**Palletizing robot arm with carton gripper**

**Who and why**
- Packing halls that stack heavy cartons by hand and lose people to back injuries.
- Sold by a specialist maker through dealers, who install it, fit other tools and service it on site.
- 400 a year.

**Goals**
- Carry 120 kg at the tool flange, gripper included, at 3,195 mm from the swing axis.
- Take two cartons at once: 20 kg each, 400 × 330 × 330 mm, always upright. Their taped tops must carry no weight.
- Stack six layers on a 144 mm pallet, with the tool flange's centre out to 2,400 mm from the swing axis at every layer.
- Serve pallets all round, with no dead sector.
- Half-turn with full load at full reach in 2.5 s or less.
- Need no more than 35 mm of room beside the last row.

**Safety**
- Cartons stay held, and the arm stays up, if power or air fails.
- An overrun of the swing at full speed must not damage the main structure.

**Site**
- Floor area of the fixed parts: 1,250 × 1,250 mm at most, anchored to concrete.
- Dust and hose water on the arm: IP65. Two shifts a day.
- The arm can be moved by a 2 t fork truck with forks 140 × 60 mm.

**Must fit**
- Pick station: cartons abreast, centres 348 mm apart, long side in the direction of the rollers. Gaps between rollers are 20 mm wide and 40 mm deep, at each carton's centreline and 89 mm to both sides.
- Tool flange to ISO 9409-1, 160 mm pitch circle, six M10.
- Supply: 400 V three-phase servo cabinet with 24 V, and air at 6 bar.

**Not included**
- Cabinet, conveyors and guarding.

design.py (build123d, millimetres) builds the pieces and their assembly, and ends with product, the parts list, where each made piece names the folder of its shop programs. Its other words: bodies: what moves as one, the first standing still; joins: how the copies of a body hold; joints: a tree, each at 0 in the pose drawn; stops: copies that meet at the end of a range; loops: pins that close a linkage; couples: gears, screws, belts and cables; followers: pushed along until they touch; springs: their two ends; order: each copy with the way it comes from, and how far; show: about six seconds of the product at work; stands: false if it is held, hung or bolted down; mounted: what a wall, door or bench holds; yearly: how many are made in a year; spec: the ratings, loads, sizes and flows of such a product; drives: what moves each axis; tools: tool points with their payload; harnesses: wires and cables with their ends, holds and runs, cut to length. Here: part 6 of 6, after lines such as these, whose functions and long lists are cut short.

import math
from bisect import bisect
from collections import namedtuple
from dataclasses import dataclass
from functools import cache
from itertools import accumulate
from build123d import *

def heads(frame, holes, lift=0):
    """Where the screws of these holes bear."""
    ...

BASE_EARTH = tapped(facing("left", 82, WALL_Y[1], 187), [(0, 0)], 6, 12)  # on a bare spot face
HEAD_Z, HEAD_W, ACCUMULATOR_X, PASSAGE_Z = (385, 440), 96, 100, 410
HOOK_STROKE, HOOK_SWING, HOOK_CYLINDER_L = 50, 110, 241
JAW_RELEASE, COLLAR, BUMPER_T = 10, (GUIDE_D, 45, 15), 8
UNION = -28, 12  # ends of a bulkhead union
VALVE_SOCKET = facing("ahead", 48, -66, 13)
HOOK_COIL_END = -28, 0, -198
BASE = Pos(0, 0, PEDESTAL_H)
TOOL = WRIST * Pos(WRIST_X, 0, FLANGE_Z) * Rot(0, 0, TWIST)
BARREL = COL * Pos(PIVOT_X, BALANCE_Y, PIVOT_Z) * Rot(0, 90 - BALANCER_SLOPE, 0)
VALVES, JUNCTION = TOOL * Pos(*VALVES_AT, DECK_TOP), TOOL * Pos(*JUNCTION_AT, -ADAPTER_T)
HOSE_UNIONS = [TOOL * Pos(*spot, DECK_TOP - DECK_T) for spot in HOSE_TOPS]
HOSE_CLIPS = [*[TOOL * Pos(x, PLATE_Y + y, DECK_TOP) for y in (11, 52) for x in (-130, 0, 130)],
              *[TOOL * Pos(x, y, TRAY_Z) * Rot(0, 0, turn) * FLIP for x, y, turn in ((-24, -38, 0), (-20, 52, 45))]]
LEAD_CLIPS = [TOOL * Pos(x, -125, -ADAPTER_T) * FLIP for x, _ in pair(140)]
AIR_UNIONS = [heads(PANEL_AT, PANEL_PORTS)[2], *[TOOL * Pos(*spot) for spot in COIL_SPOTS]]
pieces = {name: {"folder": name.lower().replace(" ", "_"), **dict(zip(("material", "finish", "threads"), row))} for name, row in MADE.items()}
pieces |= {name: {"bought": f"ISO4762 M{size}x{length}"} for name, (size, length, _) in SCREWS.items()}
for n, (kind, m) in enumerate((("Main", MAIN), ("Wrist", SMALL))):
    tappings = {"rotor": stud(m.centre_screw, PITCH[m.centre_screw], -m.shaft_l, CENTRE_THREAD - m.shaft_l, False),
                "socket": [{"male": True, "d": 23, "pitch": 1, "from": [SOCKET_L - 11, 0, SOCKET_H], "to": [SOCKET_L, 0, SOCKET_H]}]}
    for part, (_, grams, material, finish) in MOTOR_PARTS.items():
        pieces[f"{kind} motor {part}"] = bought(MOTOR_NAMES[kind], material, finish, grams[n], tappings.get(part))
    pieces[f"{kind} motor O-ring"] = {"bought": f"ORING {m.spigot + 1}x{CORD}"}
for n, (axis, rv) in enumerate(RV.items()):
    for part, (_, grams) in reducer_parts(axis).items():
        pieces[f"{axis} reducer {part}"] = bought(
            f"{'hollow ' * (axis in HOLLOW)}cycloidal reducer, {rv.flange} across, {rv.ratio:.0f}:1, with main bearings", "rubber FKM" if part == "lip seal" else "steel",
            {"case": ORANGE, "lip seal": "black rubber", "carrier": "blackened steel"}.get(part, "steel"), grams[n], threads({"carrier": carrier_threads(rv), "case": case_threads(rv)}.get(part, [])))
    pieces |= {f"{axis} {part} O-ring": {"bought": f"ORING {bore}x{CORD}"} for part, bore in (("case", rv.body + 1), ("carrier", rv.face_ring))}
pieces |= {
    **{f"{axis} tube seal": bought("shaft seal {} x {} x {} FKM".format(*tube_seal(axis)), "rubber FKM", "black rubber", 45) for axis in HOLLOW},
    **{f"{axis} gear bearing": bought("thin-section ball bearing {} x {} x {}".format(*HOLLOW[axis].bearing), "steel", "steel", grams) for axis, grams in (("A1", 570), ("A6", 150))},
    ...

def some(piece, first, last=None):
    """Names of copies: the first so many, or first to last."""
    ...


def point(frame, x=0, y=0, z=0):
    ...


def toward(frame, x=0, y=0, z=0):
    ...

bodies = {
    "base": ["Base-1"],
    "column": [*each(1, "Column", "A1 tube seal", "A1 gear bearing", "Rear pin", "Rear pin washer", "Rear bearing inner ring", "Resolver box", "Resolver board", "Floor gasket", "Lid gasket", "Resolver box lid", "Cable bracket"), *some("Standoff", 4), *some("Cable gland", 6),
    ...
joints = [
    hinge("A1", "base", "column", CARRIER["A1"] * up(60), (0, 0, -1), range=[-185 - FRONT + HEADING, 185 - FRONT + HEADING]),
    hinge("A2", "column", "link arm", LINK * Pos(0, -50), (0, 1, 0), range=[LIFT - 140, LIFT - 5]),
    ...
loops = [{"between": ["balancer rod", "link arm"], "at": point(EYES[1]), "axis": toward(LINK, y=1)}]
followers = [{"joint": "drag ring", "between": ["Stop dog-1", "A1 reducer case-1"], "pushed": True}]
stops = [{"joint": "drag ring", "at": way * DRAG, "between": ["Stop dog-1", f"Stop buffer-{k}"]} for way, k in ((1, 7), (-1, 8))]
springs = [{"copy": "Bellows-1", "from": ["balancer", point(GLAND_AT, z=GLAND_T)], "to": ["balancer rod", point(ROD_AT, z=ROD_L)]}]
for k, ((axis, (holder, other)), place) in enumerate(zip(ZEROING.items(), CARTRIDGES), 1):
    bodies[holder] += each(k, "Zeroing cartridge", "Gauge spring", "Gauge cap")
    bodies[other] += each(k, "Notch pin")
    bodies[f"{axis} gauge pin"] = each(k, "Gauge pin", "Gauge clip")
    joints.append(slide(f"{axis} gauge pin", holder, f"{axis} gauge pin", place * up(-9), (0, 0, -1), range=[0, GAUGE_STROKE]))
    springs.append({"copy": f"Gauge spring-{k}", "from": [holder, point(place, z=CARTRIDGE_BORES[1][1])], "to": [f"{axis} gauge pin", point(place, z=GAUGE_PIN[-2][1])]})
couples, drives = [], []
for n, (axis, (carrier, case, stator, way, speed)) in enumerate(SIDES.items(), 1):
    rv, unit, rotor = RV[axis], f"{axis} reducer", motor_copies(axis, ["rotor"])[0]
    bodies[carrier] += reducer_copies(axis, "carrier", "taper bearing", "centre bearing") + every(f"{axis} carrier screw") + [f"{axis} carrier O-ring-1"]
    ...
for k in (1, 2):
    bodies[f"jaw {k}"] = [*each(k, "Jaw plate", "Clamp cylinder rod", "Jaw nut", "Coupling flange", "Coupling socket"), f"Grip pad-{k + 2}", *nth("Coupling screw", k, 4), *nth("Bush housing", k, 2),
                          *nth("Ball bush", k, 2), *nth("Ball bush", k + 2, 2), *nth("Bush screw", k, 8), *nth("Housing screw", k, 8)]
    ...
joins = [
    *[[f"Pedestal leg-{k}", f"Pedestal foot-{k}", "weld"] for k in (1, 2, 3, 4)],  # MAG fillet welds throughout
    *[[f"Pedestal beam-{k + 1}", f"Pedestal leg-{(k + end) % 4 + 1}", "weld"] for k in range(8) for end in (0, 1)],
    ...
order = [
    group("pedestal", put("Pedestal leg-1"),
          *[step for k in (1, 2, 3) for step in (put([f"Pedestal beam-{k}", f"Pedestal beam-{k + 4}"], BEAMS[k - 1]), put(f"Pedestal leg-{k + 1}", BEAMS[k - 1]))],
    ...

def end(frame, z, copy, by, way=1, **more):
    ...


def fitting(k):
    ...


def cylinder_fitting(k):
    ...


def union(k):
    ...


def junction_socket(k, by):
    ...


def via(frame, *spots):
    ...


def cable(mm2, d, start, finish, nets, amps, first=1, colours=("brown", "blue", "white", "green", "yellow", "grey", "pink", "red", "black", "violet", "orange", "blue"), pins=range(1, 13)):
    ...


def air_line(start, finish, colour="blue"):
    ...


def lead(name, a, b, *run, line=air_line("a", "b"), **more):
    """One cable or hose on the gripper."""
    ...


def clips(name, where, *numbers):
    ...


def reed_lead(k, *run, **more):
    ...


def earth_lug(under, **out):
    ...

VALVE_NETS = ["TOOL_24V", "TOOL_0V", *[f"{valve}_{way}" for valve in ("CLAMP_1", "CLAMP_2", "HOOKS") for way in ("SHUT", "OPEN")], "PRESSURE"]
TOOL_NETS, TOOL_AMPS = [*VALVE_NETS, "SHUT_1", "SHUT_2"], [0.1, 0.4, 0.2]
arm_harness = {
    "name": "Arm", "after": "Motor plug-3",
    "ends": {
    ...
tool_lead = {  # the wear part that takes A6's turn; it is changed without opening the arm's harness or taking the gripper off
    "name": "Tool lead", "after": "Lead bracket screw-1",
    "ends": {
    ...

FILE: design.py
harnesses = [
    arm_harness, tool_lead,
    {"name": "Earth strap", "after": "Base earth screw-1", "wires": [["PE", "stud.1", "base.1", "6 mm2 green-yellow"]],
     "ends": {"stud": earth_lug(1, x=0.3, z=1), "base": {"on": "Base earth screw-1", "by": "ring M6", "at": point(heads(BASE, BASE_EARTH)[0]), "out": toward(BASE, z=-1), "row": toward(BASE, y=1)}},
     "runs": [["stud", 190, *via(BASE, (88, 385, 130), (90, 355, 95), (86, 326, 125)), "base"]]},
    lead("Valve cable", junction_socket(1, "M12 12"), end(VALVES * VALVE_SOCKET.location, 0, "Valve block-1", "M12 12", keyed="labelled Y1"),
         620, (238, 20, -5), (170, -90, -50), (0, -145, -62), (-130, -100, -66), line=cable(0.14, 5.8, "a", "b", VALVE_NETS, TOOL_AMPS)),
    reed_lead(1, 315, (205, 85, -108), (262, 25, -45), (268, 55, 6)),
    reed_lead(2, 370, (-168, 20, -100), (-140, -90, -45), "clip 1", 141, "clip 2", 360, (190, -105, -30), (285, 0, -12), (294, 60, 8), holds=clips("Lead clip", LEAD_CLIPS, 1, 2)),
    lead("Air supply", end(AIR_UNIONS[2], UNION[0], "Air union-3", "fitting", -1), fitting(9), 285, (-118, 143, -68), (-200, 142, -66), (-285, 135, -66)),
    lead("Clamp 1 shut", fitting(1), cylinder_fitting(2), 425, (-300, -72, 48), (-235, -70, 22), (-185, -55, -70), (-115, -42, -118), "clip 7", 160, holds=clips("Hose clip", HOSE_CLIPS, 7), after="Hose clip-7"),
    lead("Clamp 1 open", fitting(2), cylinder_fitting(1), 425, (-275, -60, 42), (-222, -52, 15), (-180, -38, -70), (-105, -12, -120), "clip 8", 260, (32, 107, -128), (76, 165, -150), (90, 212, -169),
         holds=clips("Hose clip", HOSE_CLIPS, 8), after="Hose clip-8"),
    lead("Clamp 2 shut", fitting(3), cylinder_fitting(4), 375, (-295, -38, 54), (-232, -36, 28), (-230, -34, -70), (-264, -35, -122), (-254, -35, -154)),
    lead("Clamp 2 open", fitting(4), cylinder_fitting(3), 470, (-275, -24, 42), (-226, 8, 15), (-228, 50, -80), (-255, 150, -125), (-260, 215, -155)),
    lead("Hook 1 shut", fitting(5), union(1), 505, (-335, 35, 56), (-322, 190, 14), (-235, 272, -55), "clip 1", 131, "clip 2", 131, "clip 3",
         200, (195, 284, -50), (247, 295, -18), holds=clips("Hose clip", HOSE_CLIPS, 1, 2, 3)),
    lead("Hook 1 open", fitting(6), union(3), 540, (-303, 40, 66), (-305, 215, 14), (-235, 310, -55), "clip 4", 131, "clip 5", 131, "clip 6",
         230, (215, 322, -52), (272, 312, -16), holds=clips("Hose clip", HOSE_CLIPS, 4, 5, 6)),
    lead("Hook 2 shut", fitting(7), union(2), 450, (-312, 70, 44), (-262, 215, 12), (-138, 300, -12)),
    lead("Hook 2 open", fitting(8), union(4), 448, (-286, 70, 44), (-235, 205, 14), (-112, 280, 0)),
    *[lead(f"Hook {k} {name}", end(HOSE_UNIONS[k - 1 + 2 * n] * Pos(HOOK_COIL_END), 0, f"{coil}-{k}", "mould", -1), fitting(8 + 2 * k + n), long, line=air_line("a", "b", "red"))
      for k in (1, 2) for n, (name, coil, long) in enumerate((("tail", "Hook spiral hose", 67), ("return tail", "Hook return hose", 170)))],
]


def stance(turn, shoulder, elbow, twist):
    """A move of the arm in which A5 keeps the flange level."""
    return {"A1": turn, "A2": shoulder, "A3": elbow, "A5": -shoulder - elbow, "A6": twist}


def both(part, to):
    return {f"{part} {k}": to for k in (1, 2)}


product = {
    "name": "Five-axis palletizing robot, 120 kg, 3195 mm, with twin carton clamp",
    "yearly": 400,
    "pieces": pieces, "bodies": bodies, "joins": joins, "joints": joints, "loops": loops, "couples": couples, "drives": drives,
    "followers": followers, "stops": stops, "springs": springs,
    "tools": [{"on": "Tool flange-1", "at": point(TOOL), "payload_kg": 120}],
    "harnesses": harnesses,
    "order": order,
    "show": [
        {"move": stance(0, -35, 5, 0), "seconds": 0.9}, {"move": stance(-170, -28, 0, 170), "seconds": 2.4},
        {"move": both("hook", HOOK_SWING), "seconds": 0.6}, {"move": stance(-170, -12, -10, 170), "seconds": 0.6}, {"move": both("jaw", JAW_RELEASE), "seconds": 0.3},
        {"move": both("jaw", 0), "seconds": 0.3}, {"move": stance(-170, -45, 15, 170), "seconds": 0.9},
        {"move": stance(0, -25, 10, 0) | both("hook", 0), "seconds": 2.4}, {"move": stance(0, 0, 0, 0), "seconds": 0.8},
    ],
    "stands": False, "mounted": some("Pedestal foot", 4),
    "spec": {"grams": 1_075_000 + 410_000 + 80_000, "volts": 400, "ip": 65,
             "loads": [{"on": "Tool flange-1", "newtons": 1180, "way": [0, 0, -1], "at": point(TOOL)}, {"in": "Balancer barrel-1", "bar": 235}],
             "flows": [{"of": "oil", "bar": 235, "in": point(BARREL, -ACCUMULATOR_X, 0, PASSAGE_Z), "out": point(BARREL, ACCUMULATOR_X, 0, PASSAGE_Z), "bore": 10}]},
}
